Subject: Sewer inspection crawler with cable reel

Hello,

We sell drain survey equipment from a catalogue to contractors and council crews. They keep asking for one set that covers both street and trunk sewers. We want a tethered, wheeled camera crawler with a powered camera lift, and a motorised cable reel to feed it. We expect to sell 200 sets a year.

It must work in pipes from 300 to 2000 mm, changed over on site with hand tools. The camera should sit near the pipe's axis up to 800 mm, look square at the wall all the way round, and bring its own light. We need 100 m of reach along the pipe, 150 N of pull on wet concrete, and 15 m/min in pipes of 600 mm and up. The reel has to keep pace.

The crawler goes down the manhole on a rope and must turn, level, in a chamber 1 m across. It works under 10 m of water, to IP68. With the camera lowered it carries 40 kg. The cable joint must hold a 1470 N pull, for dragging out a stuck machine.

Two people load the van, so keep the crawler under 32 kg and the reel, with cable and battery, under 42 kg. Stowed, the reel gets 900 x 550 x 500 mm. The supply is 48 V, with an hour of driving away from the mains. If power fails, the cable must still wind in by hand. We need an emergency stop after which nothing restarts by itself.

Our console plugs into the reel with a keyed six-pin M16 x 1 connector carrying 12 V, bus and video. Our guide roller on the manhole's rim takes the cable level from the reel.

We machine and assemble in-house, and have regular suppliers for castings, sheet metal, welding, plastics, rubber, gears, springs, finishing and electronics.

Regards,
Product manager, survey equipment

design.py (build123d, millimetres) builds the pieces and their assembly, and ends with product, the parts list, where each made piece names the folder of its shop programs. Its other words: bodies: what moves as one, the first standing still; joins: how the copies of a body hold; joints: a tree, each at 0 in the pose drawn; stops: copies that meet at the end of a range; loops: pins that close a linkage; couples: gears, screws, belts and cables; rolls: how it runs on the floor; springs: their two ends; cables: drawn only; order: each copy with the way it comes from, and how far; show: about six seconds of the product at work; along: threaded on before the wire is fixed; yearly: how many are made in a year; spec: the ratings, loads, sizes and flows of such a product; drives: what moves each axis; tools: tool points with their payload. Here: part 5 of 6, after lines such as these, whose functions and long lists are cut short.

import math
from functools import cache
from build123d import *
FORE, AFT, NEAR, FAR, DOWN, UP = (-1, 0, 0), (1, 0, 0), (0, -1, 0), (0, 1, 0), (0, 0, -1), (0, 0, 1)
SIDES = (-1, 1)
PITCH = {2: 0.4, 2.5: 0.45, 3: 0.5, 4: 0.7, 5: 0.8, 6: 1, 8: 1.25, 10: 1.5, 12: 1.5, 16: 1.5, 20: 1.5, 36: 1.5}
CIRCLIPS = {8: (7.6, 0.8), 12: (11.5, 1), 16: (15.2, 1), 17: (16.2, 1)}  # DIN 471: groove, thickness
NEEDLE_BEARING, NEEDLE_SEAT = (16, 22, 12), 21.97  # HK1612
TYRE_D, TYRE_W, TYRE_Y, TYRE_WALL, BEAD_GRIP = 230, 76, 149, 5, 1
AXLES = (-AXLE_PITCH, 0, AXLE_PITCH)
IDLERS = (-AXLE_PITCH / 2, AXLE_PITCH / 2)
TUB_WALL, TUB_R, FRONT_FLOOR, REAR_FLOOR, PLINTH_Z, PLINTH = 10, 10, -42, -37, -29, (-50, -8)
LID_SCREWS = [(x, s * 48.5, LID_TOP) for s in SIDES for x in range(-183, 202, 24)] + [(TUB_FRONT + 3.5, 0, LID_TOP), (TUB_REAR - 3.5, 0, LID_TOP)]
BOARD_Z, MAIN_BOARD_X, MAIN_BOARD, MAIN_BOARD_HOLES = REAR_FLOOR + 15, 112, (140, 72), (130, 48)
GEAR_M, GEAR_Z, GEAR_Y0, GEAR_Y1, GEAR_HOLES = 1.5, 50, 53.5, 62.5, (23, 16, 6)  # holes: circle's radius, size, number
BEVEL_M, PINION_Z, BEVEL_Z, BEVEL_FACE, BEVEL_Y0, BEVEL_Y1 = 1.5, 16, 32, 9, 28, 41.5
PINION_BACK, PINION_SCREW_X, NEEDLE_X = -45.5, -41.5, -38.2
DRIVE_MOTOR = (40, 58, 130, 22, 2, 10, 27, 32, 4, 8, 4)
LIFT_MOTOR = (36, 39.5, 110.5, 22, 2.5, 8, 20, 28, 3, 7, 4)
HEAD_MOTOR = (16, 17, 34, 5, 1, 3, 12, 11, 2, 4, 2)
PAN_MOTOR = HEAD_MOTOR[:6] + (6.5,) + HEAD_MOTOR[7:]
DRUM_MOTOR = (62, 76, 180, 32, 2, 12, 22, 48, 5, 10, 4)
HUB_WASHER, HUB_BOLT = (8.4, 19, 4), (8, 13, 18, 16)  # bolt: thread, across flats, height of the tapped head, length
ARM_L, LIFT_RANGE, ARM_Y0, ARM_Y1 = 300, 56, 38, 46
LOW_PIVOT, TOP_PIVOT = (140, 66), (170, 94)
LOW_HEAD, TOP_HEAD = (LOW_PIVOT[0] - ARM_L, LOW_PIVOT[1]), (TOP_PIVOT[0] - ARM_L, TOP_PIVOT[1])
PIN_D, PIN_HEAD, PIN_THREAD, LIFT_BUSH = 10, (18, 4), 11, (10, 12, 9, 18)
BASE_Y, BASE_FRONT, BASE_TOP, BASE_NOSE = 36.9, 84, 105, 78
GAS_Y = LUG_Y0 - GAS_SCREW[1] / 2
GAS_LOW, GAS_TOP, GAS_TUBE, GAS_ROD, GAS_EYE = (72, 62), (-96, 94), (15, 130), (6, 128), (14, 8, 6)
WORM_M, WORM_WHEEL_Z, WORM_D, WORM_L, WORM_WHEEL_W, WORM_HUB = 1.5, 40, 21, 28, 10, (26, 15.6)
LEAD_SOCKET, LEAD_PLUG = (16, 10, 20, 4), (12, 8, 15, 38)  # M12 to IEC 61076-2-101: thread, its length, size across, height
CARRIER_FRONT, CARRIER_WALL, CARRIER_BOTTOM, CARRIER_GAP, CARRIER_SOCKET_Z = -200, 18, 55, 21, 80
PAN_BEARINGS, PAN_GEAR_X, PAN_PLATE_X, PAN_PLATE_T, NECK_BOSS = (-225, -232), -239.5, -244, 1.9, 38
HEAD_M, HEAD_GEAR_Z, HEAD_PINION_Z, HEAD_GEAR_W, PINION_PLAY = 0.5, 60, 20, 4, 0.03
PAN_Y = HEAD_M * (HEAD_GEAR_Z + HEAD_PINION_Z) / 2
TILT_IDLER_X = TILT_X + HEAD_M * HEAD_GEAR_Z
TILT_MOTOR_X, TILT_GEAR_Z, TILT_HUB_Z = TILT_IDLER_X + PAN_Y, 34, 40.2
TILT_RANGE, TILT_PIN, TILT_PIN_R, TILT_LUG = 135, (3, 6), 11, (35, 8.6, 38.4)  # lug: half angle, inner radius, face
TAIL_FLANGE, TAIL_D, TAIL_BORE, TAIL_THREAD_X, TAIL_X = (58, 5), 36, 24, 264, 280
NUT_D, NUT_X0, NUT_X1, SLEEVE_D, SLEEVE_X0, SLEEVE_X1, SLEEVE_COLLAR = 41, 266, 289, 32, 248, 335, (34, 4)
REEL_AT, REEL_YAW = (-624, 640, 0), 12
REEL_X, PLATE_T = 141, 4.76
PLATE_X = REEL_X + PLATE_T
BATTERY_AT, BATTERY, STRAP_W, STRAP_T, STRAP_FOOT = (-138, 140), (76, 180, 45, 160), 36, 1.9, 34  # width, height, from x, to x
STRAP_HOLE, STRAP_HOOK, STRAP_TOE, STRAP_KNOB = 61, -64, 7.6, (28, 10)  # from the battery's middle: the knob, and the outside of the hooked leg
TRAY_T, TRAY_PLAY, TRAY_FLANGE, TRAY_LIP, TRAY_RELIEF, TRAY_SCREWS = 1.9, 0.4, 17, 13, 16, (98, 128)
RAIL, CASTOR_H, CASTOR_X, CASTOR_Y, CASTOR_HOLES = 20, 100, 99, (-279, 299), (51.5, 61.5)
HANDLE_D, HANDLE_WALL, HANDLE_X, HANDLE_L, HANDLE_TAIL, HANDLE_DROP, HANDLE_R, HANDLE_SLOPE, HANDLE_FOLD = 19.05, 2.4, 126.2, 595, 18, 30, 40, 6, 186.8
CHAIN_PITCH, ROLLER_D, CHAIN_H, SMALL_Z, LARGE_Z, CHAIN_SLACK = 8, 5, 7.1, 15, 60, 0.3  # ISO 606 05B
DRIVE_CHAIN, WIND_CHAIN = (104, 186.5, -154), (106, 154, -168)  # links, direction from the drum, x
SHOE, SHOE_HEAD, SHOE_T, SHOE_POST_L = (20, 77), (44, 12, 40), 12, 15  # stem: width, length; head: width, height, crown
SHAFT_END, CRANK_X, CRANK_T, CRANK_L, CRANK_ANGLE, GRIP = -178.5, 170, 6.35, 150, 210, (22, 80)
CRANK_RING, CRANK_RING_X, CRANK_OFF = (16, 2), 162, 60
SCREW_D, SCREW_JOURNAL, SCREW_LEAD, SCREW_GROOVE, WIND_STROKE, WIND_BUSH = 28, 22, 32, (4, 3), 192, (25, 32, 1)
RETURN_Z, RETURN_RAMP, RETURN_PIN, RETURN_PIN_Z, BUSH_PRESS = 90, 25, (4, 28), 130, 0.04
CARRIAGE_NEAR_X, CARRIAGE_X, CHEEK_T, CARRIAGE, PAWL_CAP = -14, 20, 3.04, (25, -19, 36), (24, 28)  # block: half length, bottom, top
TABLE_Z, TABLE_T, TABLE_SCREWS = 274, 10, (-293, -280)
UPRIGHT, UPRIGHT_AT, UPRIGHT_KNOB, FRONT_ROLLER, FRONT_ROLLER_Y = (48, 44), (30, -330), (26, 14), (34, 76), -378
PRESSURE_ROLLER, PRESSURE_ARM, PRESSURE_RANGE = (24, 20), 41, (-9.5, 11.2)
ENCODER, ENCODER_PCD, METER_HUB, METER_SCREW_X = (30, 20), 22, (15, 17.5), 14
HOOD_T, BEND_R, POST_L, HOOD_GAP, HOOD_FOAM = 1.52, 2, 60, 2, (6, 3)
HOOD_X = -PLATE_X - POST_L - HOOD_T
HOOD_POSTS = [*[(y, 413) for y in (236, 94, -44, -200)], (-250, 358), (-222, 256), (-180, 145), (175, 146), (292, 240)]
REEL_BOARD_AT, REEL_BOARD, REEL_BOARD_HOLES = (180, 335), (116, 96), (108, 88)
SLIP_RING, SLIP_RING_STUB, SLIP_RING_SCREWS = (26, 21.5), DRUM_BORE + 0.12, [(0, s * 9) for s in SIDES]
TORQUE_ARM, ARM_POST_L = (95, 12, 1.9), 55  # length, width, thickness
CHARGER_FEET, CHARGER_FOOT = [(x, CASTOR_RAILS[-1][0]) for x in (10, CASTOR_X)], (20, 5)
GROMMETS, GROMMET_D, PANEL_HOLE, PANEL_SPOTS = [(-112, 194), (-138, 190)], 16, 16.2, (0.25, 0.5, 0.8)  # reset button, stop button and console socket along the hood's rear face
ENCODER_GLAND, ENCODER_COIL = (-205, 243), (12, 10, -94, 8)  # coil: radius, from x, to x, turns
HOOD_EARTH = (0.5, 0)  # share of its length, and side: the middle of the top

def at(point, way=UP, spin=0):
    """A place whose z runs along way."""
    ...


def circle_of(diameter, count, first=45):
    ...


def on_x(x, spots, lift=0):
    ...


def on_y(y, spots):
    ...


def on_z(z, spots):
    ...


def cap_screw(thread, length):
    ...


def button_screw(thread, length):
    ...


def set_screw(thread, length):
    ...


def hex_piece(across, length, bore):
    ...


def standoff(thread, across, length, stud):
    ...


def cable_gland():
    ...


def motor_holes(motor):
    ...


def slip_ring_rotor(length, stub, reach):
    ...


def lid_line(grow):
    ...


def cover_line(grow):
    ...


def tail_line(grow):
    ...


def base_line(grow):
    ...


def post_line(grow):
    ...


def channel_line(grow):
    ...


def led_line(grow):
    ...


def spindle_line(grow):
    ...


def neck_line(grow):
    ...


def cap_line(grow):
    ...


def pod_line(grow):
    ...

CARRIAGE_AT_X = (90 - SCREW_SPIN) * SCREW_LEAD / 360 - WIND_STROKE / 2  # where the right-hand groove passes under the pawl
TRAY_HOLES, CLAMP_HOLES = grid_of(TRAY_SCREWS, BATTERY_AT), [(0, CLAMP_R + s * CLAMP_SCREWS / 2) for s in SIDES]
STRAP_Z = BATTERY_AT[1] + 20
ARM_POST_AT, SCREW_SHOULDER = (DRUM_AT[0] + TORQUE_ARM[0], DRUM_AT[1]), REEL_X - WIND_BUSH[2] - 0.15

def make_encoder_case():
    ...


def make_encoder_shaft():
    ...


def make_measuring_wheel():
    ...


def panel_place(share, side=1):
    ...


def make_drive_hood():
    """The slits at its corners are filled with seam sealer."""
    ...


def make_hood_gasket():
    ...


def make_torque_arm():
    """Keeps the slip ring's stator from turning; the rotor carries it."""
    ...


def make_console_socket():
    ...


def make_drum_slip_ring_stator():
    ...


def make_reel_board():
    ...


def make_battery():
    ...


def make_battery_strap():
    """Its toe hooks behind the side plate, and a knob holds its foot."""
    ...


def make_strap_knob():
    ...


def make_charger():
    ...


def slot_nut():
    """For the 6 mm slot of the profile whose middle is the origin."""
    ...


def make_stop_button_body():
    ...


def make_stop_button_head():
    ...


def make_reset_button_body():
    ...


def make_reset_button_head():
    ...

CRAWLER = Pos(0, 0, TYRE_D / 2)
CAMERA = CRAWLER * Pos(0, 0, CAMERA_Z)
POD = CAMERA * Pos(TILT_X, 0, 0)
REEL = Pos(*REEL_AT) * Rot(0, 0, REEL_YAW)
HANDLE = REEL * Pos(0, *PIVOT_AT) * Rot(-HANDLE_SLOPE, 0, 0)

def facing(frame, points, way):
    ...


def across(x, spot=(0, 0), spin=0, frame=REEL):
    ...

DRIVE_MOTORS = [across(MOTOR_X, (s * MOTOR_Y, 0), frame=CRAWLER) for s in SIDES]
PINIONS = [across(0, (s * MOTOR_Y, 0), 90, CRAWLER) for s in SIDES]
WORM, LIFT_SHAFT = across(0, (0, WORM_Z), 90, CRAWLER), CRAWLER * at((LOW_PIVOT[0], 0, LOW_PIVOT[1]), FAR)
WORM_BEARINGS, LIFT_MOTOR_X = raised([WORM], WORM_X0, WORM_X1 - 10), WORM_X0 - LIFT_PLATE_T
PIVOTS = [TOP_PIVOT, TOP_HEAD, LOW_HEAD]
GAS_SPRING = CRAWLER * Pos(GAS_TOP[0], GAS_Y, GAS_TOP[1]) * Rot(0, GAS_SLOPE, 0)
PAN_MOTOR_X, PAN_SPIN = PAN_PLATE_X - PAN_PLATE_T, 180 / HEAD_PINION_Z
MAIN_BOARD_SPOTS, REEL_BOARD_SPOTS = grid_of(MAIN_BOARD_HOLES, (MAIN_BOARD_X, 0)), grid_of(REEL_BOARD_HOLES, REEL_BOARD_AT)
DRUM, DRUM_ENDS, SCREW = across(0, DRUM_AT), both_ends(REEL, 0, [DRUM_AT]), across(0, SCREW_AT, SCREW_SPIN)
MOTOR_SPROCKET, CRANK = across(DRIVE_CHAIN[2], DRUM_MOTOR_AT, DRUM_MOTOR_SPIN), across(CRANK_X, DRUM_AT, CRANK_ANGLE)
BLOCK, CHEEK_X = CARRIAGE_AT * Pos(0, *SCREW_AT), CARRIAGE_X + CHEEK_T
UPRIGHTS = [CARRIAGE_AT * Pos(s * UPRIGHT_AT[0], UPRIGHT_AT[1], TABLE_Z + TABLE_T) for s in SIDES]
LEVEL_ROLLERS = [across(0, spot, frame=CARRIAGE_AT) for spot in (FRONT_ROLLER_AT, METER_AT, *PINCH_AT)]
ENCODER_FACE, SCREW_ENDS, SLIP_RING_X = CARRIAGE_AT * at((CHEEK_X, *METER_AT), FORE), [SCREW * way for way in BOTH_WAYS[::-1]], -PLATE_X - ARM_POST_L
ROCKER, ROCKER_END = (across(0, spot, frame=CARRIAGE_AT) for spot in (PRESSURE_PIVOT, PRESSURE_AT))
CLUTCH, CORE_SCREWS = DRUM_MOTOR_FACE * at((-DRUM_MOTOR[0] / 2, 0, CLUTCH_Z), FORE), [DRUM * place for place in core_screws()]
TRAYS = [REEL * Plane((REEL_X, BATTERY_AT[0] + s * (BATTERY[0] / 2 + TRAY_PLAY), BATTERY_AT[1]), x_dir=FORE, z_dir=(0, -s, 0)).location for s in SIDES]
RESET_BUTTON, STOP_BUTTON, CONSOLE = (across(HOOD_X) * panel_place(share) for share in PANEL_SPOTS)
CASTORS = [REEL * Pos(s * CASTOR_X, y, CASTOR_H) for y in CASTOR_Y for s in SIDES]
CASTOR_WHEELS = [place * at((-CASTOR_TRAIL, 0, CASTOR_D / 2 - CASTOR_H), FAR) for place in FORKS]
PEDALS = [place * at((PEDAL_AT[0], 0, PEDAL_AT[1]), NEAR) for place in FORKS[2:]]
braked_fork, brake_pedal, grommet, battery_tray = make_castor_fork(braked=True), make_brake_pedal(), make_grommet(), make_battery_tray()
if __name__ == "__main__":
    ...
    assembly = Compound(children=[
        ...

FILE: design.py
        LEVEL_ROLLERS[1] * make_measuring_wheel(),  # Measuring wheel-1
        LEVEL_ROLLERS[1] * at((7, 0, METER_SCREW_X), AFT) * set_screw(4, 5),  # Wheel set screw-1
        ENCODER_FACE * make_encoder_case(),  # Length encoder-1
        ENCODER_FACE * make_encoder_shaft(),  # Length encoder shaft-1
        *[ENCODER_FACE * Pos(u, v, CHEEK_T) * button_screw(3, 8) for u, v in circle_of(ENCODER_PCD, 3, 0)],  # Encoder screw

        across(HOOD_X) * make_drive_hood(),  # Drive hood-1
        across(-PLATE_X - HOOD_FOAM[1]) * make_hood_gasket(),  # Hood gasket-1
        *[place * standoff(4, 7, POST_L, 4.5) for place in facing(REEL, on_x(-PLATE_X, HOOD_POSTS), FORE)],  # Hood post
        *[place * button_screw(4, 8) for place in facing(REEL, on_x(HOOD_X, HOOD_POSTS), FORE)],  # Hood screw
        DRUM * Pos(0, 0, SLIP_RING_X) * make_drum_slip_ring_stator(),  # Drum slip ring-1
        DRUM * Pos(0, 0, SLIP_RING_X) * slip_ring_rotor(SLIP_RING[1], SLIP_RING_STUB, 14),  # Drum slip ring rotor-1
        DRUM * Pos(0, 0, SLIP_RING_X - TORQUE_ARM[2]) * make_torque_arm(),  # Torque arm-1
        *[DRUM * at((u, v, SLIP_RING_X - TORQUE_ARM[2]), DOWN) * button_screw(3, 6) for u, v in SLIP_RING_SCREWS],  # Slip ring screw
        REEL * at((-PLATE_X, *ARM_POST_AT), FORE) * standoff(4, 7, ARM_POST_L, 4.5),  # Torque arm post-1
        REEL * at((SLIP_RING_X - TORQUE_ARM[2], *ARM_POST_AT), FORE) * button_screw(4, 8),  # Torque arm screw-1
        STOP_BUTTON * make_stop_button_body(),  # Stop button-1
        STOP_BUTTON * make_stop_button_head(),  # Stop button head-1
        STOP_BUTTON * Pos(0, 0, -HOOD_T - 4) * hex_piece(19, 4, 16),  # Stop button nut-1
        RESET_BUTTON * make_reset_button_body(),  # Reset button-1
        RESET_BUTTON * make_reset_button_head(),  # Reset button head-1
        RESET_BUTTON * Pos(0, 0, -HOOD_T - 4) * hex_piece(19, 4, 16),  # Reset button nut-1
        CONSOLE * Pos(0, 0, -HOOD_T) * make_console_socket(),  # Console socket-1
        CONSOLE * hex_piece(18, 2, 16),  # Console nut-1
        across(HOOD_X) * panel_place(*HOOD_EARTH) * button_screw(4, 8),  # Hood earth screw-1
        across(HOOD_X) * panel_place(*HOOD_EARTH) * Pos(0, 0, -HOOD_T - 3.2) * hex_piece(7, 3.2, 4),  # Hood earth nut-1
        REEL * at((-PLATE_X - 8, *REEL_BOARD_AT), FORE) * make_reel_board(),  # Reel board-1
        *[place * standoff(3, 5.5, 8, 4) for place in facing(REEL, on_x(-PLATE_X, REEL_BOARD_SPOTS), FORE)],  # Reel board post
        *[place * cap_screw(3, 6) for place in facing(REEL, on_x(-PLATE_X - 9.6, REEL_BOARD_SPOTS), FORE)],  # Reel board screw
        *[across(-REEL_X, spot) * grommet for spot in GROMMETS],  # Grommet
        across(-REEL_X, ENCODER_GLAND) * cable_gland(),  # Encoder gland-1
        REEL * make_charger(),  # Charger-1
        *[place * slot_nut() for place in facing(REEL, on_z(CASTOR_H + RAIL / 2, CHARGER_FEET), UP)],  # Slot nut
        *[place * cap_screw(5, 10) for place in facing(REEL, on_z(CASTOR_H + RAIL + CHARGER_FOOT[1], CHARGER_FEET), UP)],  # Charger screw
        REEL * Pos(0, *BATTERY_AT) * make_battery(),  # Battery-1
        across(PLATE_X, (BATTERY_AT[0], STRAP_Z)) * make_battery_strap(),  # Battery strap-1
        *[place * battery_tray for place in TRAYS],  # Battery tray
        *[across(PLATE_X, spot) * cap_screw(4, 12) for spot in TRAY_HOLES],  # Tray screw
        *[across(REEL_X - TRAY_T - 3.2, spot) * hex_piece(7, 3.2, 4) for spot in TRAY_HOLES],  # Tray nut
        across(PLATE_X + STRAP_T, (BATTERY_AT[0] + STRAP_HOLE, STRAP_Z)) * make_strap_knob(),  # Strap screw-1
    ])

# ---- The product

ALUMINIUM, SHEET, EXTRUDED, STAINLESS, TURNED_STAINLESS = "aluminium 6061-T6", "aluminium 5052-H32", "aluminium 6063-T6", "stainless steel 304", "stainless steel 303"
HARD_STAINLESS, GEAR_STEEL, BRASS, ACETAL, RUBBER = "stainless steel 420", "alloy steel 42CrMo4", "brass C360", "acetal (POM)", "rubber NBR"
NICKEL, BRIGHT, RED, BLACK, CREAM = "nickel", "aluminium", "#8c1c26 paint", "#232326 paint", "#e9dfb4 plastic"
PIECES, COUNT = {}, {}


def made(material, finish, counts, **more):
    for name, count in counts.items():
        PIECES[name], COUNT[name] = {"folder": name.lower().replace(" ", "_"), "material": material, "finish": finish, **more}, count


def bought(what, counts, **more):
    for name, count in counts.items():
        PIECES[name], COUNT[name] = {"bought": what, **more}, count


def screws(size, counts):
    bought(size, counts, material=STAINLESS, finish="stainless steel")


def thread(male, diameter, point, way, length, pitch=None):
    return {"male": male, "d": diameter, "pitch": pitch or PITCH[diameter], "from": list(point), "to": list(Vector(point) + Vector(way) * length)}


def gearmotor(what, name, count, motor, grams, finish="steel"):
    bought(what, {name: count}, material="steel", finish=finish, grams=grams, threads=[thread(False, motor[8], p, DOWN, motor[9]) for p in on_z(0, motor_holes(motor))])
    bought(what, {f"{name} shaft": count}, material="steel", finish="steel")


def post(size, length, stud, counts):
    bought(f"male-female hexagon standoff M{size} x {length} + {stud}, brass", counts, material="brass", finish="nickel",
           threads=[thread(True, size, (0, 0, 0), DOWN, stud), thread(False, size, (0, 0, length), DOWN, min(length - 1.5, 12))])


made(ALUMINIUM, NICKEL, {"Body tub": 1, "Body lid": 1, "Gear cover": 2})
made(ALUMINIUM, BRIGHT, {"Motor bracket": 1, "Lift base": 1, "Worm bracket": 1, "Lift motor plate": 1, "Lower arm": 2, "Upper arm": 2, "Front roof": 1, "Rear roof": 1, "Head carrier": 1, "Lamp housing": 1, "Lamp bezel": 1,
                         "Camera neck": 1, "Camera fork": 1, "Fork cap": 2, "Camera pod": 1, "Pan motor plate": 1, "Middle hub": 2, "Inner hub": 4, "Roof tie": 1, "Hook post": 1,
                         "Bearing housing": 2, "Drum hub": 2, "Drum tie": 4, "Drum core": 1, "Cable peg": 1, "Torque arm": 1, "Tether clamp": 1, "Pressure arm": 1, "Screw cover": 1})
made(ALUMINIUM, BRIGHT, {"Rim": 4}, inside=BLACK)
made(ALUMINIUM, BLACK, {"Pod bezel": 1, "Hub extender": 4, "Drum flange": 2, "Roller table": 1, "Carriage cheek": 2})
made(ALUMINIUM, RED, {"Drive side plate": 1, "Crank side plate": 1, "Carriage block": 1, "Pawl cap": 1})
made(ALUMINIUM, "#85888a paint", {"Front plate": 1})
made(SHEET, BLACK, {"Drive hood": 1, "Battery strap": 1, "Battery tray": 2})
made(EXTRUDED, BRIGHT, {"Castor rail": 4, "Belly rail": 1, "Top rail": 1})
made(HARD_STAINLESS, "stainless steel", {"Middle axle": 2, "Corner axle": 4, "Lift shaft": 1, "Camera spindle": 1})
made(TURNED_STAINLESS, "stainless steel", {"Lift pin": 6, "Spring pin": 1, "Trunnion": 2, "Tail socket": 1, "Tail sleeve": 1,
                                           "Pivot rod": 1, "Drum shaft": 1, "Reversing screw": 1, "Return collar": 2, "Handle stop": 2})
made(STAINLESS, "stainless steel", {"Left bail": 1, "Right bail": 1, "Guard": 1, "Guard plate": 1, "Handle": 1, "Handle lug": 2, "Cable hanger": 1, "Crank": 1, "Crank socket": 1})
made(STAINLESS, "blackened steel", {"Tail spring": 1})
made(STAINLESS, "stainless steel", {"Pressure spring": 1})
made("hardened shaft steel", "chrome", {"Guide rod": 1})  # linear shaft: 420 MPa at the drum's peak pull
made(TURNED_STAINLESS, "blackened steel", {"Upright pin": 2})
made(GEAR_STEEL, "steel", {"Axle gear": 6, "Idler gear": 4, "Worm": 1})
made("phosphor bronze", "bronze", {"Pawl": 1, "Guide sleeve": 1, "Screw bush": 2, "Carriage bush": 2})
made(BRASS, NICKEL, {"Tail nut": 1})
made(BRASS, "brass", {"Pan gear": 1, "Tilt gear": 1, "Tilt idler": 1, "Head pinion": 2})
made(ACETAL, CREAM, {"Upright roller": 2, "Front roller": 1, "Pinch roller": 2, "Pressure roller": 1, "Chain shoe": 2})
made(RUBBER, "black rubber", {"Middle tyre": 2, "Inner tyre": 4})
made("FR4", "green plastic", {"Main board": 1, "Lamp board": 1, "Head board": 1, "Ring board": 1, "Reel board": 1})
for name, threads in {"Lift pin": [thread(True, 8, (0, 0, -2), DOWN, PIN_THREAD - 2)], "Crank": [thread(False, 8, (CRANK_L, 0, 0), UP, CRANK_T)],
                      "Upright pin": [thread(True, 8, (0, 0, -2), DOWN, TABLE_T - 2.5)], "Roller table": [thread(False, 8, (s * UPRIGHT_AT[0], UPRIGHT_AT[1], TABLE_Z), UP, TABLE_T) for s in SIDES],
                      "Lift base": [thread(False, 8, (TOP_PIVOT[0], s * BASE_Y, TOP_PIVOT[1]), (0, -s, 0), PIN_THREAD + 2.5) for s in SIDES],
                      "Head carrier": [thread(False, 8, p, (0, -s, 0), BASE_Y - CARRIER_GAP) for s in SIDES for p in on_y(s * BASE_Y, PIVOTS[1:])],
                      "Tail socket": [thread(True, TAIL_D, (0, 0, TAIL_X), DOWN, TAIL_X - TAIL_THREAD_X)], "Tail nut": [thread(False, TAIL_D, (0, 0, NUT_X0), UP, TAIL_X - NUT_X0)],
                      "Pawl cap": [thread(True, 20, (0, 0, CARRIAGE[2] - 2), DOWN, 5)], "Carriage block": [thread(False, 20, (0, 0, CARRIAGE[2]), DOWN, 9)]}.items():
    PIECES[name]["threads"] = threads

# Every screw, nut, lift pin and roller pin with a thread, and the pawl's cap, goes in with medium threadlocker; the hub bolts take 10 N m, the wheel bolts 6.
screws("ISO4762 M2x5", {"Head board screw": 2, "Lamp board screw": 2, "Zoom screw": 2})
screws("ISO4762 M2x6", {"Tilt motor screw": 2, "Pod screw": 4})
screws("ISO4762 M2.5x6", {"Lamp bezel screw": 5, "Neck screw": 4, "Pan plate screw": 2, "Cap screw": 12})
screws("ISO4762 M3x6", {"Main board screw": 4, "Reel board screw": 4})
screws("ISO4762 M3x10", {"Lift plate screw": 4})
screws("ISO4762 M3x12", {"Spindle screw": 4})
screws("ISO4762 M4x10", {"Guard screw": 4, "Tail screw": 4})
screws("ISO4762 M4x12", {"Tray screw": 4})
screws("ISO4762 M4x16", {"Cover screw": 20})
screws("ISO4762 M4x20", {"Carrier screw": 4})
screws("ISO4762 M4x25", {"Drive motor screw": 8})
screws("ISO4762 M5x10", {"Charger screw": 2})
screws("ISO4762 M5x16", {"Bracket screw": 1})
screws("ISO4762 M5x30", {"Castor bolt": 16})
screws("ISO4762 M5x50", {"Base screw": 4})
screws("ISO4762 M5x60", {"Bracket bolt": 1})
screws("ISO4762 M8x45", {"Rim bolt": 4})
screws("ISO7380 M3x6", {"Slip ring screw": 2})
screws("ISO7380 M3x8", {"Roof screw": 12, "Encoder screw": 3})
screws("ISO7380 M3x10", {"Lid screw": len(LID_SCREWS)})
screws("ISO7380 M4x6", {"Earth screw": 1})
screws("ISO7380 M4x8", {"Hood screw": len(HOOD_POSTS), "Hood earth screw": 1, "Torque arm screw": 1})
screws("ISO7380 M4x10", {"Cheek screw": 4})
screws("ISO7380 M4x12", {"Front plate screw": 4})
screws("ISO7380 M4x16", {"Cross pin screw": 4})
screws("ISO7380 M5x8", {"Drum hub screw": 8})
screws("ISO7380 M5x16", {"Peg screw": 1, "Table screw": 4})
screws("ISO7380 M5x20", {"Shoe screw": 4})
screws("ISO7380 M6x12", {"Arm screw": 2})
screws("ISO7380 M6x16", {"Drum tie screw": 8})
screws("ISO7380 M8x16", {"Middle wheel bolt": 2})
screws("ISO10642 M2x5", {"Pan motor screw": 2})
screws("ISO10642 M3x10", {"Lift motor screw": 4, "Core screw": 8})
screws("ISO10642 M4x12", {"Clamp screw": 2})
screws("ISO10642 M4x25", {"Bail screw": 4})
screws("ISO10642 M5x12", {"Drum motor screw": 4})
screws("ISO10642 M5x16", {"Frame screw": 20, "Post screw": 2})
screws("ISO10642 M6x16", {"Handle screw": 4})
screws("ISO4026 M4x5", {"Pinion set screw": 2, "Worm set screw": 1, "Wheel set screw": 1})
screws("ISO4026 M4x8", {"Sprocket set screw": 1})
screws("ISO4035 M8", {"Valve nut": 4, "Grip nut": 1})
screws("ISO4032 M4", {"Tray nut": 4, "Hood earth nut": 1})
screws("ISO2338 3x8", {"Tail key": 1})
screws("ISO2338 6x12", {"Cover dowel": 4, "Bracket dowel": 2})
screws("ISO2338 12x32", {"Hook pin": 1})
bought("NYLON M2", {"Head board washer": 2})
bought("ISO2338 3x6", {"Tilt stop pin": 1})
bought("ISO2338 4x10", {"Tilt idler pin": 1})
bought("ISO2338 4x28", {"Collar pin": 2})
bought("ISO2338 6x35", {"Pressure roller pin": 1})
bought("ISO2338 6x50", {"Pinch roller pin": 2, "Pressure arm pin": 1})
bought("ISO2338 6x90", {"Front roller pin": 1})
bought("ISO2338 12x20", {"Idler pin": 4})
bought("GLAND M12", {"Encoder gland": 1})
bought("MAGNET 4x2", {"Limit magnet": 2})
bought("bonded seal M8, 8.7 x 14 x 1, nitrile, 400 bar", {"Fill valve seal": 1}, material=STAINLESS)
bought("rubber washer 8 x 12 x 3", {"Valve washer": 4}, material=RUBBER, finish="black rubber")
bought("self-adhesive foam strip 6 x 3, EPDM", {"Hood gasket": 1}, material="foam", finish="black rubber")
bought("FOOT 10x3", {"Head buffer": 2})
bought("ORING 9.8x1.5", {"Trunnion O-ring": 2})
bought("ORING 16x2", {"Crank O-ring": 1})
bought("ORING 21.7x1.5", {"Plug O-ring": 1})
for number, name, count in ((6002, "Tub bearing", 6), (6002, "Cover bearing", 6), (6001, "Front worm bearing", 1), (608, "Rear worm bearing", 1), (6804, "Pan bearing", 2), (6801, "Tilt bearing", 2), (6005, "Drum bearing", 2)):
    bought(f"BEARING {number}", {name: count, f"{name} ring": count})
bought("needle roller bearing with drawn cup, 16 x 22 x 12", {"Pinion bearing": 2, "Pinion bearing cage": 2}, material="steel", finish="steel", grams=6)
for name, count, line, cord in (("Lid", 1, lid_line, 2), ("Cover", 2, cover_line, 2), ("Base", 1, base_line, 2), ("Tail", 1, tail_line, 2), ("Carrier", 1, channel_line, 1.5), ("Lamp", 1, led_line, 1.5),
                                ("Spindle", 1, spindle_line, 1.5), ("Neck", 1, neck_line, 1.5), ("Cap", 2, cap_line, 1.5), ("Pod", 1, pod_line, 1.5), ("Post", 1, post_line, 1.5)):
    bought(f"O-ring {round(line(0).face().outer_wire().length / math.pi - cord)} x {cord}, NBR 70", {f"{name} O-ring": count}, material=RUBBER, finish="black rubber")
# On the axles and the lift shaft two seals stand back to back with grease between: the outer holds 10 m of water out (1 bar), the inner 0.8 bar of air in. All run on hardened, ground lands.
# The camera is leak-tested through its socket's thread, closed dry and not charged, so its one seal faces the water; a humidity sensor on the head board reports a leak.
bought("pressure-type rotary shaft seal 15 x 25 x 6 with dust lip, NBR, 5 bar", {"Outer axle seal": 6, "Inner axle seal": 6, "Outer lift seal": 2, "Inner lift seal": 2}, material=RUBBER, finish="black rubber", grams=4)
bought("pressure-type rotary shaft seal 22 x 28 x 4 with dust lip, NBR, 5 bar", {"Pan seal": 1}, material=RUBBER, finish="black rubber", grams=1)
bought("large washer ISO7093 M8, 24 x 2, stainless", {"Middle wheel washer": 2}, material=STAINLESS)

bought("extra large washer ISO7094 M8, 28 x 3, stainless", {"Rim washer": 4}, material=STAINLESS)
bought("heavy plain washer 8.4 x 19 x 4, stainless", {"Hub washer": 4}, material=STAINLESS)
bought("large washer ISO7093 M6, 18 x 1.6, stainless", {"Arm washer": 2}, material=STAINLESS)
bought("large washer ISO7093 M5, 15 x 1, stainless", {"Rail washer": 16, "Shoe washer": 4, "Shoe post washer": 2}, material=STAINLESS)
bought("serrated flange nut M5, flange 11.8, stainless", {"Castor nut": 16}, material=STAINLESS, threads=[thread(False, 5, (0, 0, 0), UP, 5)])
for size, counts in ((8, {"Spring pin circlip": 2}), (12, {"Bevel circlip": 2}), (16, {"Pan circlip": 1}), (17, {"Sprocket circlip": 2})):
    bought(f"external circlip {size} x {CIRCLIPS[size][1]}, stainless", counts, material="stainless spring steel 301", finish="stainless steel", flexible=True)
bought("parallel key DIN6885 A 8 x 7 x 20", {"Drum key": 2}, material="steel C45", finish="steel")
for what, counts in (("sintered bush 12 x 16 x 10", {"Idler bush": 4}), ("sintered bronze bush 15 x 21 x 15", {"Lift shaft bush": 2}), ("flanged composite bush 10 x 12 x 9, flange 18", {"Arm bush": 6})):
    bought(what, counts, material="bronze", finish="bronze")
bought("shoulder screw 8 x 10, M6, ISO 7379, stainless", {"Gas spring screw": 1}, material=STAINLESS, threads=[thread(True, 6, (0, 0, 0), DOWN, 11)])
post(3, BOARD_Z - REAR_FLOOR, 6, {"Main board post": 4})
post(3, 8, 4, {"Reel board post": 4})
post(4, POST_L, 4.5, {"Hood post": len(HOOD_POSTS)})
post(4, ARM_POST_L, 4.5, {"Torque arm post": 1})
post(5, SHOE_POST_L, 6, {"Shoe post": 2})
bought("male-female hexagon standoff M8 x 18 + 16, 13 across flats, stainless", {"Hub bolt": 4}, material=STAINLESS,
       threads=[thread(True, 8, (0, 0, 0), DOWN, HUB_BOLT[3]), thread(False, 8, (0, 0, HUB_BOLT[2]), DOWN, 12)])
bought("air valve 8V1 with cap, M8 x 6", {"Fill valve": 1}, material="brass", finish="nickel", threads=[thread(True, 8, (0, 0, 0), DOWN, 6)])
bought("clamp-in tyre valve 8V1 with elbow and cap, for an 8.3 mm hole", {"Tyre valve": 4}, material="aluminium", finish="nickel", threads=[thread(True, 8, (0, 0, -3), DOWN, 8)])
bought("tubeless block-tread tyre 9 x 3.00-4.5", {"Large tyre": 4}, material="rubber NR", finish="black rubber", grams=1300)
bought("straight bevel gear, module 1.5, 16 teeth, case-hardened, with a ground 16 mm hub and D-bore 10 to order", {"Bevel pinion": 2}, material="case-hardening steel 16MnCr5", finish="steel",
       threads=[thread(False, 4, (NEEDLE_BEARING[0] / 2, 0, PINION_SCREW_X), FORE, 4)])
bought("straight bevel gear, module 1.5, 32 teeth, case-hardened, with square bore 12 to order", {"Bevel wheel": 2}, material="case-hardening steel 16MnCr5", finish="steel")
bought("throated worm wheel, module 1.5, 40 teeth, CuSn12, hobbed for a 21 mm single-start worm, with hexagon bore 17 and two magnet pockets to order", {"Worm wheel": 1}, material="phosphor bronze", finish="bronze")
gearmotor("DC planetary gear motor 40 mm, 48 V 80 W, 100:1, 9.5 N m, with encoder", "Drive motor", 2, DRIVE_MOTOR, 850)
gearmotor("DC planetary gear motor 36 mm, 48 V 25 W, 51:1, 1.2 N m, with encoder", "Lift motor", 1, LIFT_MOTOR, 480)
gearmotor("DC planetary gear motor 16 mm, 12 V 2 W, 352:1, 0.45 N m, short shaft, with encoder and slip clutch", "Pan motor", 1, PAN_MOTOR, 38)
gearmotor("DC planetary gear motor 16 mm, 12 V 2 W, 352:1, 0.45 N m, with encoder and slip clutch", "Tilt motor", 1, HEAD_MOTOR, 38)
WINCH_MOTOR = "DC planetary gear motor 62 mm, 48 V 120 W, 27:1, 6 N m at 140 rpm, with encoder, spring-applied brake 1 N m and free-spool clutch"
gearmotor(WINCH_MOTOR, "Drum motor", 1, DRUM_MOTOR, 2900, BLACK)
bought(WINCH_MOTOR, {"Clutch lever": 1}, material="steel", finish="zinc steel")
bought("gas spring 6/15 with 8.1 mm eyes, stroke 100, length 265, 100 N, stainless", {"Gas spring tube": 1}, material=STAINLESS, grams=75)
bought("gas spring 6/15 with 8.1 mm eyes, stroke 100, length 265, 100 N, stainless", {"Gas spring rod": 1}, material=STAINLESS)
bought("capsule slip ring 12.5 mm, 6 ways, 2 A", {"Pan slip ring": 1, "Pan slip ring rotor": 1}, material="PC", finish="black plastic")
bought("slip ring 26 mm, 6 ways, 10 A", {"Drum slip ring": 1}, material="PC", finish="black plastic", grams=35, threads=[thread(False, 3, p, UP, 8) for p in on_z(0, SLIP_RING_SCREWS)])
bought("slip ring 26 mm, 6 ways, 10 A", {"Drum slip ring rotor": 1}, material="PC", finish="black plastic", grams=8)
bought("zoom camera module 1080p, 10 x, 12 V 3 W, with balanced AHD line output", {"Zoom module": 1}, material="PC", finish="black plastic", grams=60)
bought("toughened glass window 36 x 34 x 2", {"Pod glass": 1}, material="glass", finish="clear")
bought("self-adhesive black foam ring 18 x 22 x 2.5, EPDM", {"Lens collar": 1}, material="foam", finish="black rubber")
bought("collimator lens 10 mm for a power LED, 30 degrees", {"Lamp lens": 4}, material="acrylic", finish="clear")
bought("toughened glass window 12 x 2", {"Lamp glass": 4}, material="glass", finish="clear")
bought("silicone sleeving 5 x 6, 20 long", {"Trunnion sleeve": 1}, material="silicone", finish="black rubber")
bought("epoxy potting compound, poured round the tether's aramid braid", {"Tether potting": 1}, material="resin", finish="black plastic")
bought("keyed connector insert 20 mm, 6 pins, 10 A", {"Socket insert": 1}, material="PBT-GF30", finish="black plastic", grams=10)
bought("keyed connector insert 20 mm, 6 sockets with solder cups, 10 A", {"Plug insert": 1}, material="PBT-GF30", finish="black plastic", grams=10)
bought("M12 panel socket with flying leads, A-coded, 8 poles, 30 V 2 A, IP68, front mounting M16 x 1.5 with O-ring", {"Lead socket": 2}, material=STAINLESS, finish="stainless steel", grams=18,
       threads=[thread(True, LEAD_SOCKET[0], (0, 0, 0), DOWN, LEAD_SOCKET[1]), thread(False, LEAD_PLUG[0], (0, 0, LEAD_SOCKET[3]), DOWN, LEAD_PLUG[1] + 1, 1)])
bought("M12 plug moulded on a shielded coiled lead, A-coded, 8 poles, 30 V 2 A, IP68", {"Lead plug": 2}, material="TPU", finish="black plastic", grams=15, threads=[thread(True, LEAD_PLUG[0], (0, 0, 0), DOWN, LEAD_PLUG[1], 1)])
bought("keyed wire-to-wire connector, 8 ways, 1.25 mm pitch, 2 A", {"Head joint": 1}, material="PA6", finish="white plastic")
bought("inline cable joint 23 x 80 with screw terminals and two glands, 6 poles, 10 A, IP68", {"Tether joint": 1}, material="PA6", finish="black plastic", grams=40)
bought("cable tie 4.8 x 200, nylon, 220 N", {"Joint tie": 2}, material="PA6", finish="black plastic", flexible=True)
bought("Hall sensor 4 x 25 with lead, one output for each pole, 3.3 V", {"Limit sensor": 1}, material=STAINLESS, finish="stainless steel", grams=3)
bought("tether cable 8 mm, aramid-armoured, 2 x 1.5 mm2 and two pairs, 120 m", {"Wound tether": 1}, material="TPU", finish="#e8c31c plastic", grams=8400)
bought("sprocket 05B-1, 60 teeth, hexagon bore 19", {"Large sprocket": 2}, material="steel C45", finish="blackened steel")
bought("sprocket 05B-1, 15 teeth, hexagon bore 19", {"Small sprocket": 1}, material="steel C45", finish="blackened steel")
bought("sprocket 05B-1, 15 teeth, D-bore 12", {"Motor sprocket": 1}, material="steel C45", finish="blackened steel", threads=[thread(False, 4, (14.5, 0, 4.3), FORE, 9.5)])
for name, chain in (("Drive chain", DRIVE_CHAIN), ("Wind chain", WIND_CHAIN)):
    bought(f"roller chain 05B-1, {chain[0]} links", {name: 1}, material="steel", finish="blackened steel", grams=round(0.18 * chain[0] * CHAIN_PITCH))
CASTOR_PARTS = {end: [f"{end} castor {part}" for part in ("plate", "fork", "wheel")] + ["Brake pedal"] * (end == "Rear") for end in ("Front", "Rear")}
for end, what in (("Front", "swivel castor 75 x 25 with plate, 60 kg"), ("Rear", "swivel castor 75 x 25 with plate and brake, 60 kg")):
    for name, grams in zip(CASTOR_PARTS[end], (130, 110, 80, 39)):
        bought(what, {name: 2}, grams=grams, **({"material": "PP", "finish": "#26282a plastic"} if name.endswith("wheel") else {"material": "steel", "finish": "zinc steel"}))
bought("revolving handle 22 x 80, M8 x 11", {"Crank grip": 1}, material="PA6", finish="black plastic", grams=65, threads=[thread(True, 8, (0, 0, 0), DOWN, 11)])
bought("knurled knob 28 mm with stud M5 x 8, stainless", {"Strap screw": 1}, material=STAINLESS, finish="stainless steel", threads=[thread(True, 5, (0, 0, 0), DOWN, 8)])
bought("incremental encoder 30 mm, 200 pulses, 12 V", {"Length encoder": 1}, material="aluminium", finish="black plastic", grams=60, threads=[thread(False, 3, p, DOWN, 6) for p in on_z(0, circle_of(ENCODER_PCD, 3, 0))])
bought("incremental encoder 30 mm, 200 pulses, 12 V", {"Length encoder shaft": 1}, material="steel", finish="steel")
bought("measuring wheel 50 x 20, bore 6, polyurethane tread", {"Measuring wheel": 1}, material="aluminium", finish="black rubber", grams=45, threads=[thread(False, 4, (METER_HUB[0] / 2, 0, METER_SCREW_X), FORE, 4.5)])
bought("emergency stop button 16 mm, latching, 1 NC, 48 V 3 A", {"Stop button": 1}, material="PA6", finish="#e8c31c plastic", threads=[thread(True, 16, (0, 0, 0), DOWN, 10, 1)])
bought("emergency stop button 16 mm, latching, 1 NC, 48 V 3 A", {"Stop button head": 1}, material="PA6", finish="#c0281e plastic")
bought("panel push button 16 mm, momentary, flush, 1 NO, 48 V 3 A", {"Reset button": 1}, material=STAINLESS, finish="stainless steel", grams=14, threads=[thread(True, 16, (0, 0, 0), DOWN, 15, 1)])
bought("panel push button 16 mm, momentary, flush, 1 NO, 48 V 3 A", {"Reset button head": 1}, material="PA6", finish="#2456a8 plastic")
bought("panel nut M16 x 1", {"Stop button nut": 1, "Reset button nut": 1}, material="brass", finish="nickel", threads=[thread(False, 16, (0, 0, 0), UP, 4, 1)])
bought("round panel socket M16 x 1, keyed, 6 pins, 5 A", {"Console socket": 1}, material="zinc", finish="nickel", grams=11, threads=[thread(True, 16, (0, 0, 0), UP, 11.5, 1)])
bought("thin panel nut M16 x 1", {"Console nut": 1}, material="brass", finish="nickel", threads=[thread(False, 16, (0, 0, 0), UP, 2, 1)])
bought("cable bush 12 x 10, for a 5 mm wall", {"Lid wire bush": 1}, material="PA6", finish="black plastic")
bought("cable bush 12 x 10, for a 7 mm wall", {"Fork wire bush": 1, "Hub wire bush": 1}, material="PA6", finish="black plastic")
bought("push-in rubber grommet 16 x 11, for a 4.8 mm panel", {"Grommet": 2}, material=RUBBER, finish="black rubber")
bought("battery charger 54.6 V 5 A, class II, fused, in a sealed finned case with a handle", {"Charger": 1}, material="aluminium", finish=BLACK, grams=1500)
bought("T-slot nut M5 for a 6 mm slot", {"Slot nut": 2}, material="steel", finish="zinc steel", threads=[thread(False, 5, (0, 0, 9.6), DOWN, 4.7)])
bought("lithium battery pack 48 V 10 Ah with switch, protection, thermistor, 15 A fuse and keyed plug", {"Battery": 1}, material="ABS", finish="black plastic", grams=3200)


def every(*names):
    return [f"{name}-{k + 1}" for name in names for k in range(COUNT[name])]


def share(k, parts, *names):
    """The k-th of so many equal shares of each piece's copies."""
    return [copy for name in names for copy in every(name)[k * COUNT[name] // parts:(k + 1) * COUNT[name] // parts]]


def joined(how, *pairs):
    """Shares the copies of the first piece out among those of the second."""
    return [[copy, host, how] for name, hosts in pairs for k, host in enumerate(every(hosts)) for copy in share(k, COUNT[hosts], name)]


def spot(place, point=(0, 0, 0)):
    return [round(v, 3) for v in (place * Pos(point)).position]


def heading(place, way=UP):
    return [round(v, 6) for v in (place * Pos(way)).position - place.position]


def hinge(name, on, place, way=UP, **more):
    return {"name": name, "type": "hinge", "on": on, "moves": name, "at": spot(place), "axis": heading(place, way), **more}


def slide(name, on, place, way, travel, **more):
    return {**hinge(name, on, place, way, **more), "type": "slide", "range": travel}


def pivot(x, z, y=0):
    return CRAWLER * at((x, y, z), FAR)


HANDS = ("left", "right")
WHEEL_NAMES = [f"{hand} {axle} wheel" for hand in HANDS for axle in ("front", "middle", "rear")]
MIDDLE_NAMES, CORNER_NAMES = WHEEL_NAMES[1::3], [WHEEL_NAMES[k] for k in (0, 2, 3, 5)]
IDLER_NAMES = [f"{hand} {end} idler" for hand in HANDS for end in ("front", "rear")]
CASTOR_NAMES = [f"{hand} {end} castor" for end in ("front", "rear") for hand in HANDS]
ROLLER_NAMES = ("front roller", "measuring wheel", "pinch roller", "entry roller")

BODIES = {"chassis": every("Body tub")}
for names, pieces in (
        (WHEEL_NAMES, ("Tub bearing ring", "Cover bearing ring", "Axle gear")),
        (MIDDLE_NAMES, ("Middle axle", "Bevel wheel", "Bevel circlip", "Middle hub", "Middle tyre", "Middle wheel washer", "Middle wheel bolt")),
        (CORNER_NAMES, ("Corner axle", "Inner hub", "Inner tyre", "Hub washer", "Hub bolt", "Hub extender", "Rim", "Large tyre", "Tyre valve", "Valve washer", "Valve nut", "Rim washer", "Rim bolt")),
        (IDLER_NAMES, ("Idler gear", "Idler bush")),
        ([f"{hand} pinion" for hand in HANDS], ("Drive motor shaft", "Bevel pinion", "Pinion set screw", "Pinion bearing cage")),
        (["worm"], ("Worm", "Worm set screw", "Lift motor shaft", "Front worm bearing ring", "Rear worm bearing ring")),
        (["lift"], ("Lift shaft", "Worm wheel", "Limit magnet", "Lower arm", "Arm washer", "Arm screw")),
        (["upper arms"], ("Upper arm", "Front roof", "Rear roof", "Roof screw", "Roof tie", "Spring pin", "Cross pin screw", "Spring pin circlip")),
        (["chassis", "head"], ("Lead socket", "Lead plug")),
        (["head"], ("Head carrier", "Carrier O-ring", "Carrier screw", "Lamp housing", "Head joint", "Lamp board", "Lamp board screw", "Lamp O-ring", "Lamp bezel", "Lamp lens", "Lamp glass", "Lamp bezel screw",
                    "Spindle O-ring", "Camera spindle", "Spindle screw", "Pan gear", "Pan circlip", "Pan slip ring", "Pan bearing ring")),
        (["pan"], ("Camera neck", "Pan bearing", "Pan seal", "Neck O-ring", "Neck screw", "Pan motor plate", "Pan plate screw", "Pan motor", "Pan motor screw", "Pan slip ring rotor", "Camera fork", "Tilt motor",
                   "Tilt motor screw", "Tilt idler pin", "Fork wire bush", "Head board", "Head board washer", "Head board screw", "Fork cap", "Cap O-ring", "Cap screw", "Tilt bearing")),
        (["pan pinion", "tilt pinion"], ("Head pinion",)), (["pan pinion"], ("Pan motor shaft",)), (["tilt pinion"], ("Tilt motor shaft",)), (["tilt idler"], ("Tilt idler",)),
        (["gas spring rod"], ("Gas spring rod",)), (["gas spring tube"], ("Gas spring tube",)),
        (["tilt"], ("Camera pod", "Trunnion", "Trunnion O-ring", "Trunnion sleeve", "Tilt bearing ring", "Tilt gear", "Tilt stop pin", "Zoom module", "Lens collar", "Zoom screw", "Ring board",
                    "Pod O-ring", "Pod bezel", "Pod glass", "Pod screw")),
        (["reel"], ("Drive side plate", "Crank side plate", "Castor rail", "Belly rail", "Top rail", "Front plate", "Guide rod", "Pivot rod", "Handle stop", "Frame screw", "Handle screw", "Front plate screw", "Cable peg", "Peg screw",
                    "Front castor plate", "Rear castor plate", "Castor bolt", "Rail washer", "Castor nut", "Bearing housing", "Drum bearing", "Drive chain", "Wind chain", "Drum motor", "Drum motor screw",
                    "Screw bush", "Drive hood", "Hood gasket", "Hood post", "Hood screw", "Torque arm", "Torque arm post", "Torque arm screw", "Console socket", "Console nut", "Earth screw", "Hood earth screw", "Hood earth nut",
                    "Drum slip ring", "Slip ring screw", "Stop button", "Stop button nut", "Reset button", "Reset button nut", "Reel board", "Reel board post", "Reel board screw", "Grommet", "Battery", "Battery strap", "Strap screw",
                    "Battery tray", "Tray screw", "Tray nut", "Screw cover", "Encoder gland", "Charger", "Slot nut", "Charger screw", "Chain shoe", "Shoe post", "Shoe post washer", "Shoe washer", "Shoe screw")),
        (["drum"], ("Drum shaft", "Drum bearing ring", "Drum key", "Drum hub", "Drum flange", "Drum hub screw", "Drum tie", "Drum tie screw", "Drum core", "Core screw", "Tether clamp", "Clamp screw",
                    "Wound tether", "Hub wire bush", "Tether joint", "Joint tie", "Small sprocket", "Drum slip ring rotor", "Crank O-ring")),
        (["crank"], ("Crank", "Crank socket", "Crank grip", "Grip nut")),
        (["drum", "reversing screw"], ("Large sprocket", "Sprocket circlip")), (["reversing screw"], ("Reversing screw", "Return collar", "Collar pin")),
        (["drum pinion"], ("Drum motor shaft", "Motor sprocket", "Sprocket set screw")),
        (["level wind"], ("Carriage block", "Carriage bush", "Pawl", "Pawl cap", "Carriage cheek", "Cheek screw", "Guide sleeve", "Roller table", "Table screw", "Upright pin", "Front roller pin", "Pinch roller pin",
                          "Length encoder", "Encoder screw", "Pressure arm pin", "Pressure spring")),
        (["pressure arm"], ("Pressure arm", "Pressure roller pin")), (["pressure roller"], ("Pressure roller",)), (["clutch"], ("Clutch lever",)),
        ([f"{hand} roller" for hand in HANDS], ("Upright roller",)), (["front roller"], ("Front roller",)), (ROLLER_NAMES[2:], ("Pinch roller",)), (["measuring wheel"], ("Measuring wheel", "Wheel set screw", "Length encoder shaft")),
        (["handle"], ("Handle", "Handle lug", "Cable hanger")), (["stop button"], ("Stop button head",)), (["reset button"], ("Reset button head",)),
        (CASTOR_NAMES[:2], ("Front castor fork",)), (CASTOR_NAMES[2:], ("Rear castor fork",)), ([f"{hand} brake" for hand in HANDS], ("Brake pedal",)),
        ([f"{name} wheel" for name in CASTOR_NAMES[:2]], ("Front castor wheel",)), ([f"{name} wheel" for name in CASTOR_NAMES[2:]], ("Rear castor wheel",))):
    for k, name in enumerate(names):
        BODIES.setdefault(name, []).extend(share(k, len(names), *pieces))
BUSHES, PINS = every("Arm bush"), every("Lift pin")
BODIES["lift"] += BUSHES[2::3]
BODIES["upper arms"] += BUSHES[::3] + BUSHES[1::3]
BODIES["head"] += PINS[1::3] + PINS[2::3]

JOINS = [
    *joined("press", ("Tub bearing", "Body tub"), ("Cover bearing", "Gear cover"), ("Outer axle seal", "Gear cover"), ("Inner axle seal", "Gear cover"), ("Idler pin", "Body tub"), ("Idler bush", "Idler gear"),
            ("Large tyre", "Rim"), ("Lift shaft bush", "Lift base"), ("Outer lift seal", "Lift base"), ("Inner lift seal", "Lift base"), ("Pinion bearing", "Motor bracket"),
            ("Front worm bearing ring", "Worm"), ("Rear worm bearing ring", "Worm"), ("Pan bearing", "Camera neck"),
            ("Pan seal", "Camera neck"), ("Tilt bearing", "Camera fork"), ("Tilt idler pin", "Camera fork"), ("Tilt stop pin", "Tilt gear"), ("Drum bearing ring", "Drum shaft"),
            ("Drum slip ring rotor", "Drum shaft"), ("Front roller pin", "Roller table"), ("Carriage bush", "Carriage block"), ("Collar pin", "Reversing screw"),
            ("Cover dowel", "Body tub"), ("Bracket dowel", "Body tub"), ("Hook pin", "Hook post"), ("Pressure roller pin", "Pressure arm")),
    *joined("press", ("Trunnion", "Camera pod"), ("Tail key", "Tail socket")),  # with anaerobic sealant
    *joined("snap", ("Grommet", "Drive side plate")),
    *[[bush, f"{arm}-{k // 3 + 1}", "press"] for k, (bush, arm) in enumerate(zip(BUSHES, 2 * ("Upper arm", "Upper arm", "Lower arm")))],
    *[[bush, plate, "press"] for bush, plate in zip(every("Screw bush"), every("Drive side plate", "Crank side plate"))],
    *[[pinion, shaft, "glue"] for pinion, shaft in zip(every("Head pinion"), every("Pan motor shaft", "Tilt motor shaft"))],  # retaining compound; the flats drive
    *[[pin, cheek, "press"] for pin in every("Pinch roller pin", "Pressure arm pin") for cheek in every("Carriage cheek")],
    *joined("glue", ("Middle tyre", "Middle hub"), ("Inner tyre", "Inner hub"), ("Head buffer", "Body lid"), ("Lamp lens", "Lamp board"), ("Lamp glass", "Lamp bezel"), ("Pod glass", "Pod bezel"), ("Pan slip ring", "Camera spindle"),
            ("Socket insert", "Tail socket"), ("Plug insert", "Tail sleeve"), ("Tail spring", "Tail sleeve"), ("Tether potting", "Tail sleeve"), ("Lid wire bush", "Body lid"), ("Fork wire bush", "Camera fork"),
            ("Hood gasket", "Drive side plate"), ("Lens collar", "Zoom module"), ("Screw cover", "Crank side plate"), ("Limit magnet", "Worm wheel"), ("Limit sensor", "Worm bracket"),
            ("Head joint", "Lamp housing"), ("Ring board", "Pod bezel")),
    ["Hub wire bush-1", "Drum hub-1", "glue"], *[[strap, held, "tie"] for strap in every("Joint tie") for held in ("Tether joint-1", "Drum flange-1")],
    ["Trunnion sleeve-1", "Trunnion-2", "glue"],
    *joined("weld", ("Guard", "Guard plate"), ("Handle lug", "Handle"), ("Cable hanger", "Handle"), ("Crank socket", "Crank"))]

JOINTS = [
    *[hinge(name, "chassis", CRAWLER * Pos(x, s * TYRE_Y, 0), FAR) for name, (s, x) in zip(WHEEL_NAMES, [(s, x) for s in SIDES for x in AXLES])],
    *[hinge(name, "chassis", CRAWLER * Pos(x, s * GEAR_Y0, 0), FAR) for name, (s, x) in zip(IDLER_NAMES, [(s, x) for s in SIDES for x in IDLERS])],
    *[hinge(f"{hand} pinion", "chassis", place) for hand, place in zip(HANDS, DRIVE_MOTORS)],
    hinge("lift", "chassis", pivot(*LOW_PIVOT), range=[0, LIFT_RANGE]), hinge("worm", "chassis", WORM_BEARINGS[0]), hinge("upper arms", "chassis", pivot(*TOP_PIVOT)), hinge("head", "lift", pivot(*LOW_HEAD)),
    hinge("gas spring rod", "chassis", pivot(*GAS_LOW, GAS_Y)), slide("gas spring tube", "gas spring rod", GAS_SPRING, FORE, [-6, 94]),
    hinge("pan", "head", CAMERA * Pos(PAN_BEARINGS[1], 0, 0), AFT), hinge("pan pinion", "pan", CAMERA * Pos(PAN_MOTOR_X, PAN_Y, 0), AFT),
    hinge("tilt", "pan", POD, range=[-TILT_RANGE, TILT_RANGE]), hinge("tilt idler", "pan", CAMERA * Pos(TILT_IDLER_X, 0, TILT_GEAR_Z)), hinge("tilt pinion", "pan", CAMERA * Pos(TILT_MOTOR_X, 0, TILT_GEAR_Z)),
    slide("reel", "chassis", Pos(*REEL_AT), AFT, [0, 300], loose=True),  # the reel stands by itself, and only the tether links it to the crawler
    hinge("drum", "reel", DRUM), hinge("drum pinion", "reel", MOTOR_SPROCKET), hinge("reversing screw", "reel", SCREW),
    {**slide("crank", "drum", CRANK, UP, [0, CRANK_OFF], loose=True, holds_by=["Crank O-ring-1", "Crank socket-1"], after={"crank.slide": CRANK_OFF}), "type": "turn-slide"},  # off its hexagon, it stays still while the drum turns
    slide("level wind", "reel", BLOCK, AFT, [round(s * RETURN_Z - CARRIAGE_AT_X, 1) for s in SIDES]),  # the straight run; each return adds 3.5 mm
    hinge("pressure arm", "level wind", ROCKER, range=list(PRESSURE_RANGE), holds_by="load"), hinge("pressure roller", "pressure arm", ROCKER_END),  # the tether holds the roller up
    hinge("clutch", "reel", CLUTCH, range=[0, 90], holds_by=["Drum motor-1", "Clutch lever-1"]),
    *[hinge(f"{hand} roller", "level wind", place) for hand, place in zip(HANDS, UPRIGHTS)], *[hinge(name, "level wind", place) for name, place in zip(ROLLER_NAMES, LEVEL_ROLLERS)],
    hinge("handle", "reel", HANDLE, AFT, range=[0, HANDLE_FOLD], holds_by="hand"), slide("stop button", "reel", STOP_BUTTON, DOWN, [0, 4], holds_by=["Stop button-1", "Stop button head-1"]),
    slide("reset button", "reel", RESET_BUTTON, DOWN, [0, 2.5], holds_by=["Reset button-1", "Reset button head-1"]),
    *[hinge(name, "reel", place) for name, place in zip(CASTOR_NAMES, CASTORS)], *[hinge(f"{name} wheel", name, place) for name, place in zip(CASTOR_NAMES, CASTOR_WHEELS)],
    *[hinge(f"{hand} brake", CASTOR_NAMES[2 + k], PEDALS[k], range=[0, 15], holds_by=share(k, 2, "Rear castor fork", "Brake pedal")) for k, hand in enumerate(HANDS)]]


def geared(follows, drive, ratio, *between):
    return {"follows": follows, "drive": drive, "ratio": ratio, "between": list(between)}


TRAINS = [(f"{hand} rear wheel", f"{hand} rear idler", f"{hand} middle wheel", f"{hand} front idler", f"{hand} front wheel") for hand in HANDS]
GEAR_OF = dict(zip(WHEEL_NAMES + IDLER_NAMES, every("Axle gear", "Idler gear")))
COUPLES = [
    *[geared(follows, drive, -1, GEAR_OF[follows], GEAR_OF[drive]) for train in TRAINS for drive, follows in zip(train, train[1:])],
    *[geared(f"{hand} pinion", MIDDLE_NAMES[k], SIDES[k] * BEVEL_Z / PINION_Z, f"Bevel pinion-{k + 1}", f"Bevel wheel-{k + 1}") for k, hand in enumerate(HANDS)],
    geared("worm", "lift", WORM_WHEEL_Z, "Worm-1", "Worm wheel-1"), geared("pan pinion", "pan", HEAD_GEAR_Z / HEAD_PINION_Z, "Head pinion-1", "Pan gear-1"),
    geared("tilt idler", "tilt", -1, "Tilt idler-1", "Tilt gear-1"), geared("tilt pinion", "tilt idler", -HEAD_GEAR_Z / HEAD_PINION_Z, "Head pinion-2", "Tilt idler-1"),
    {"follows": "drum pinion", "drive": "drum", "between": ["Motor sprocket-1", "Large sprocket-1"], "belt": "Drive chain-1"},
    {"follows": "reversing screw", "drive": "drum", "between": ["Large sprocket-2", "Small sprocket-1"], "belt": "Wind chain-1"},
    # one stroke of the level wind: at each end the pawl swivels in its cap and runs back in the other groove
    geared("level wind", "reversing screw", -SCREW_LEAD / 360, "Pawl-1", "Reversing screw-1")]


def put(copies, way=UP, travel=30, frame=CRAWLER):
    return {"put": copies, "from": heading(frame, way), "travel": travel}


def fit(names, way=UP, travel=30, frame=CRAWLER):
    """One step for each piece named, or for each tuple of pieces that go in together."""
    return [put(every(*(name if isinstance(name, tuple) else (name,))), way, travel, frame) for name in names]


def fit_sides(names, travel=30, frame=CRAWLER, way=FAR):
    return [put(share(k, 2, *(name if isinstance(name, tuple) else (name,))), Vector(way) * s, travel, frame) for name in names for k, s in enumerate(SIDES)]


def first(name):
    return {"put": every(name)[:1]}


def group(name, steps, way=UP, travel=60, frame=CRAWLER):
    return [{"group": name, "steps": steps}, put([f"@{name}"], way, travel, frame)]


def bearing(name):
    return name, f"{name} ring"


def motor(name):
    return name, f"{name} shaft"


def set_screws(name, places, radial=AFT):
    return [put([copy], radial, 15, place) for copy, place in zip(every(name), places)]


def nested(k, parts, names, way, travel=30, frame=CRAWLER):
    return [put(share(k, parts, *(name if isinstance(name, tuple) else (name,))), way, travel, frame) for name in names]


DRIVE_STEPS = [
    first("Motor bracket"), *[put(share(k, 2, "Pinion bearing", "Pinion bearing cage"), FORE) for k in range(2)], *[put(share(k, 2, *motor("Drive motor")), FORE, 40) for k in range(2)], *fit(["Drive motor screw", "Bevel pinion"], AFT), *set_screws("Pinion set screw", PINIONS)]
WORM_STEPS = [
    {"put": every(*motor("Lift motor"))}, *fit(["Lift motor plate", "Lift motor screw", bearing("Front worm bearing")], AFT), *fit(["Worm", bearing("Rear worm bearing")], AFT, 40),
    *set_screws("Worm set screw", [WORM]), *fit(["Worm bracket"], AFT, 80), *fit(["Lift plate screw"], FORE), *fit(["Limit sensor"], NEAR)]
# The socket's leads pass the lid with bare contacts, which click into their housing before the lid goes on.
LID_STEPS = [
    first("Lift base"), *nested(0, 2, ["Lead socket"], FORE), *group("worm wheel", [first("Worm wheel"), *fit(["Limit magnet"], NEAR)], DOWN, 70), *fit(["Lift shaft"], FAR, 100),
    *fit_sides(["Lift shaft bush", "Inner lift seal", "Outer lift seal"], 45),
    *group("sealed lid", [first("Body lid"), *fit(["Base O-ring", "Post O-ring", "Fill valve seal", "Fill valve", "Head buffer"]), *group("hook post", [first("Hook post"), *fit(["Hook pin"], FAR, 40)]),
                          *fit(["Post screw", "Lid wire bush"], DOWN)], DOWN),
    *group("worm drive", WORM_STEPS, DOWN), *fit(["Base screw"], DOWN, 60),
    *fit([("Gas spring rod", "Gas spring tube"), "Gas spring screw"], NEAR)]
# The pod is hung in the fork empty. Its leads are drawn through the trunnion with bare contacts, which then click into their housing.
POD_STEPS = [*fit(["Zoom module", "Zoom screw"], FORE, 60, POD), *fit(["Lens collar", "Pod O-ring"], FORE),
             *group("pod bezel", [first("Pod bezel"), *fit(["Ring board"], AFT), *fit(["Pod glass"], FORE)], FORE, 30), *fit(["Pod screw"], FORE)]
FORK_STEPS = [
    first("Camera fork"), *fit(["Camera pod"], FORE, 70),
    *[step for k, way in enumerate((UP, DOWN)) for step in group(f"trunnion {k + 1}", [{"put": share(k, 2, "Trunnion")}, *nested(k, 2, [bearing("Tilt bearing"), "Trunnion O-ring"], -Vector(way))], way)],
    {"put": every(*motor("Tilt motor")), "path": [[0, 0, -13], [60, 0, 0]]}, *fit(["Tilt motor screw", "Tilt idler pin"]),
    *group("tilt gear", [first("Tilt gear"), *fit(["Tilt stop pin"])]), *fit(["Tilt idler"]), put(["Head pinion-2"]),
    *fit(["Trunnion sleeve", "Fork wire bush", "Head board washer", "Head board", "Head board screw"], DOWN), *POD_STEPS,
    *[step for k, way in enumerate((UP, DOWN)) for step in (*group(f"cap {k + 1}", [{"put": share(k, 2, "Fork cap")}, *nested(k, 2, ["Cap O-ring"], -Vector(way))], way), *nested(k, 2, ["Cap screw"], way))],
    *fit(["Neck O-ring"], AFT)]
CAMERA_STEPS = [
    first("Camera neck"), *fit(["Pan seal"], FORE), *[step for k in range(2) for step in nested(k, 2, [bearing("Pan bearing")], FORE)], *fit(["Camera spindle"], AFT, 40),
    *fit(["Pan gear", "Pan circlip", ("Pan slip ring", "Pan slip ring rotor")], FORE),
    *group("pan drive", [{"put": every(*motor("Pan motor"))}, *fit(["Pan motor plate", "Pan motor screw"], AFT), put(["Head pinion-1"], AFT)], FORE), *fit(["Pan plate screw"], FORE),
    *group("fork", FORK_STEPS, FORE, 70), *fit(["Neck screw"], AFT)]
HEAD_STEPS = [
    first("Lamp housing"), *fit(["Lamp board", "Lamp board screw", "Lamp lens", "Lamp O-ring", "Spindle O-ring", "Lamp bezel", "Lamp glass", "Lamp bezel screw"], FORE),
    *group("camera", CAMERA_STEPS, FORE), *fit(["Spindle screw", "Head joint"], AFT),
    *group("carrier", [first("Head carrier"), *fit(["Carrier O-ring"], FORE), *nested(1, 2, ["Lead socket"], AFT)], AFT), *fit(["Carrier screw"], AFT)]
CRAWLER_STEPS = [
    first("Body tub"), *fit_sides([bearing("Tub bearing"), "Idler pin", "Cover dowel"]), *fit(["Bracket dowel"], UP, 90), *group("drive motors", DRIVE_STEPS, UP, 90), *fit(["Bracket bolt", "Bracket screw"], UP, 70),
    *[{"put": [copy], "path": [[12, 0, 0], [0, 0, 80]]} for copy in every("Bevel wheel")], *fit_sides(["Middle axle", "Corner axle"], 40),
    *[put([copy], (0, -s, 0), 8) for copy, s in zip(every("Bevel circlip"), SIDES)], *fit_sides(["Axle gear"], 70),
    *[step for k in range(4) for step in group(IDLER_NAMES[k], [{"put": share(k, 4, "Idler gear")}, *nested(k, 4, ["Idler bush"], FAR)], (0, SIDES[k // 2], 0))],
    *[step for k, s in enumerate(SIDES) for step in group(f"{HANDS[k]} cover", [
        {"put": share(k, 2, "Gear cover")}, *nested(k, 2, ["Outer axle seal", "Inner axle seal", bearing("Cover bearing"), "Cover O-ring"], (0, -s, 0), 40)], (0, s, 0), 70)],
    *fit_sides(["Cover screw"]), *fit(["Main board post", "Main board", "Main board screw"], UP, 90),
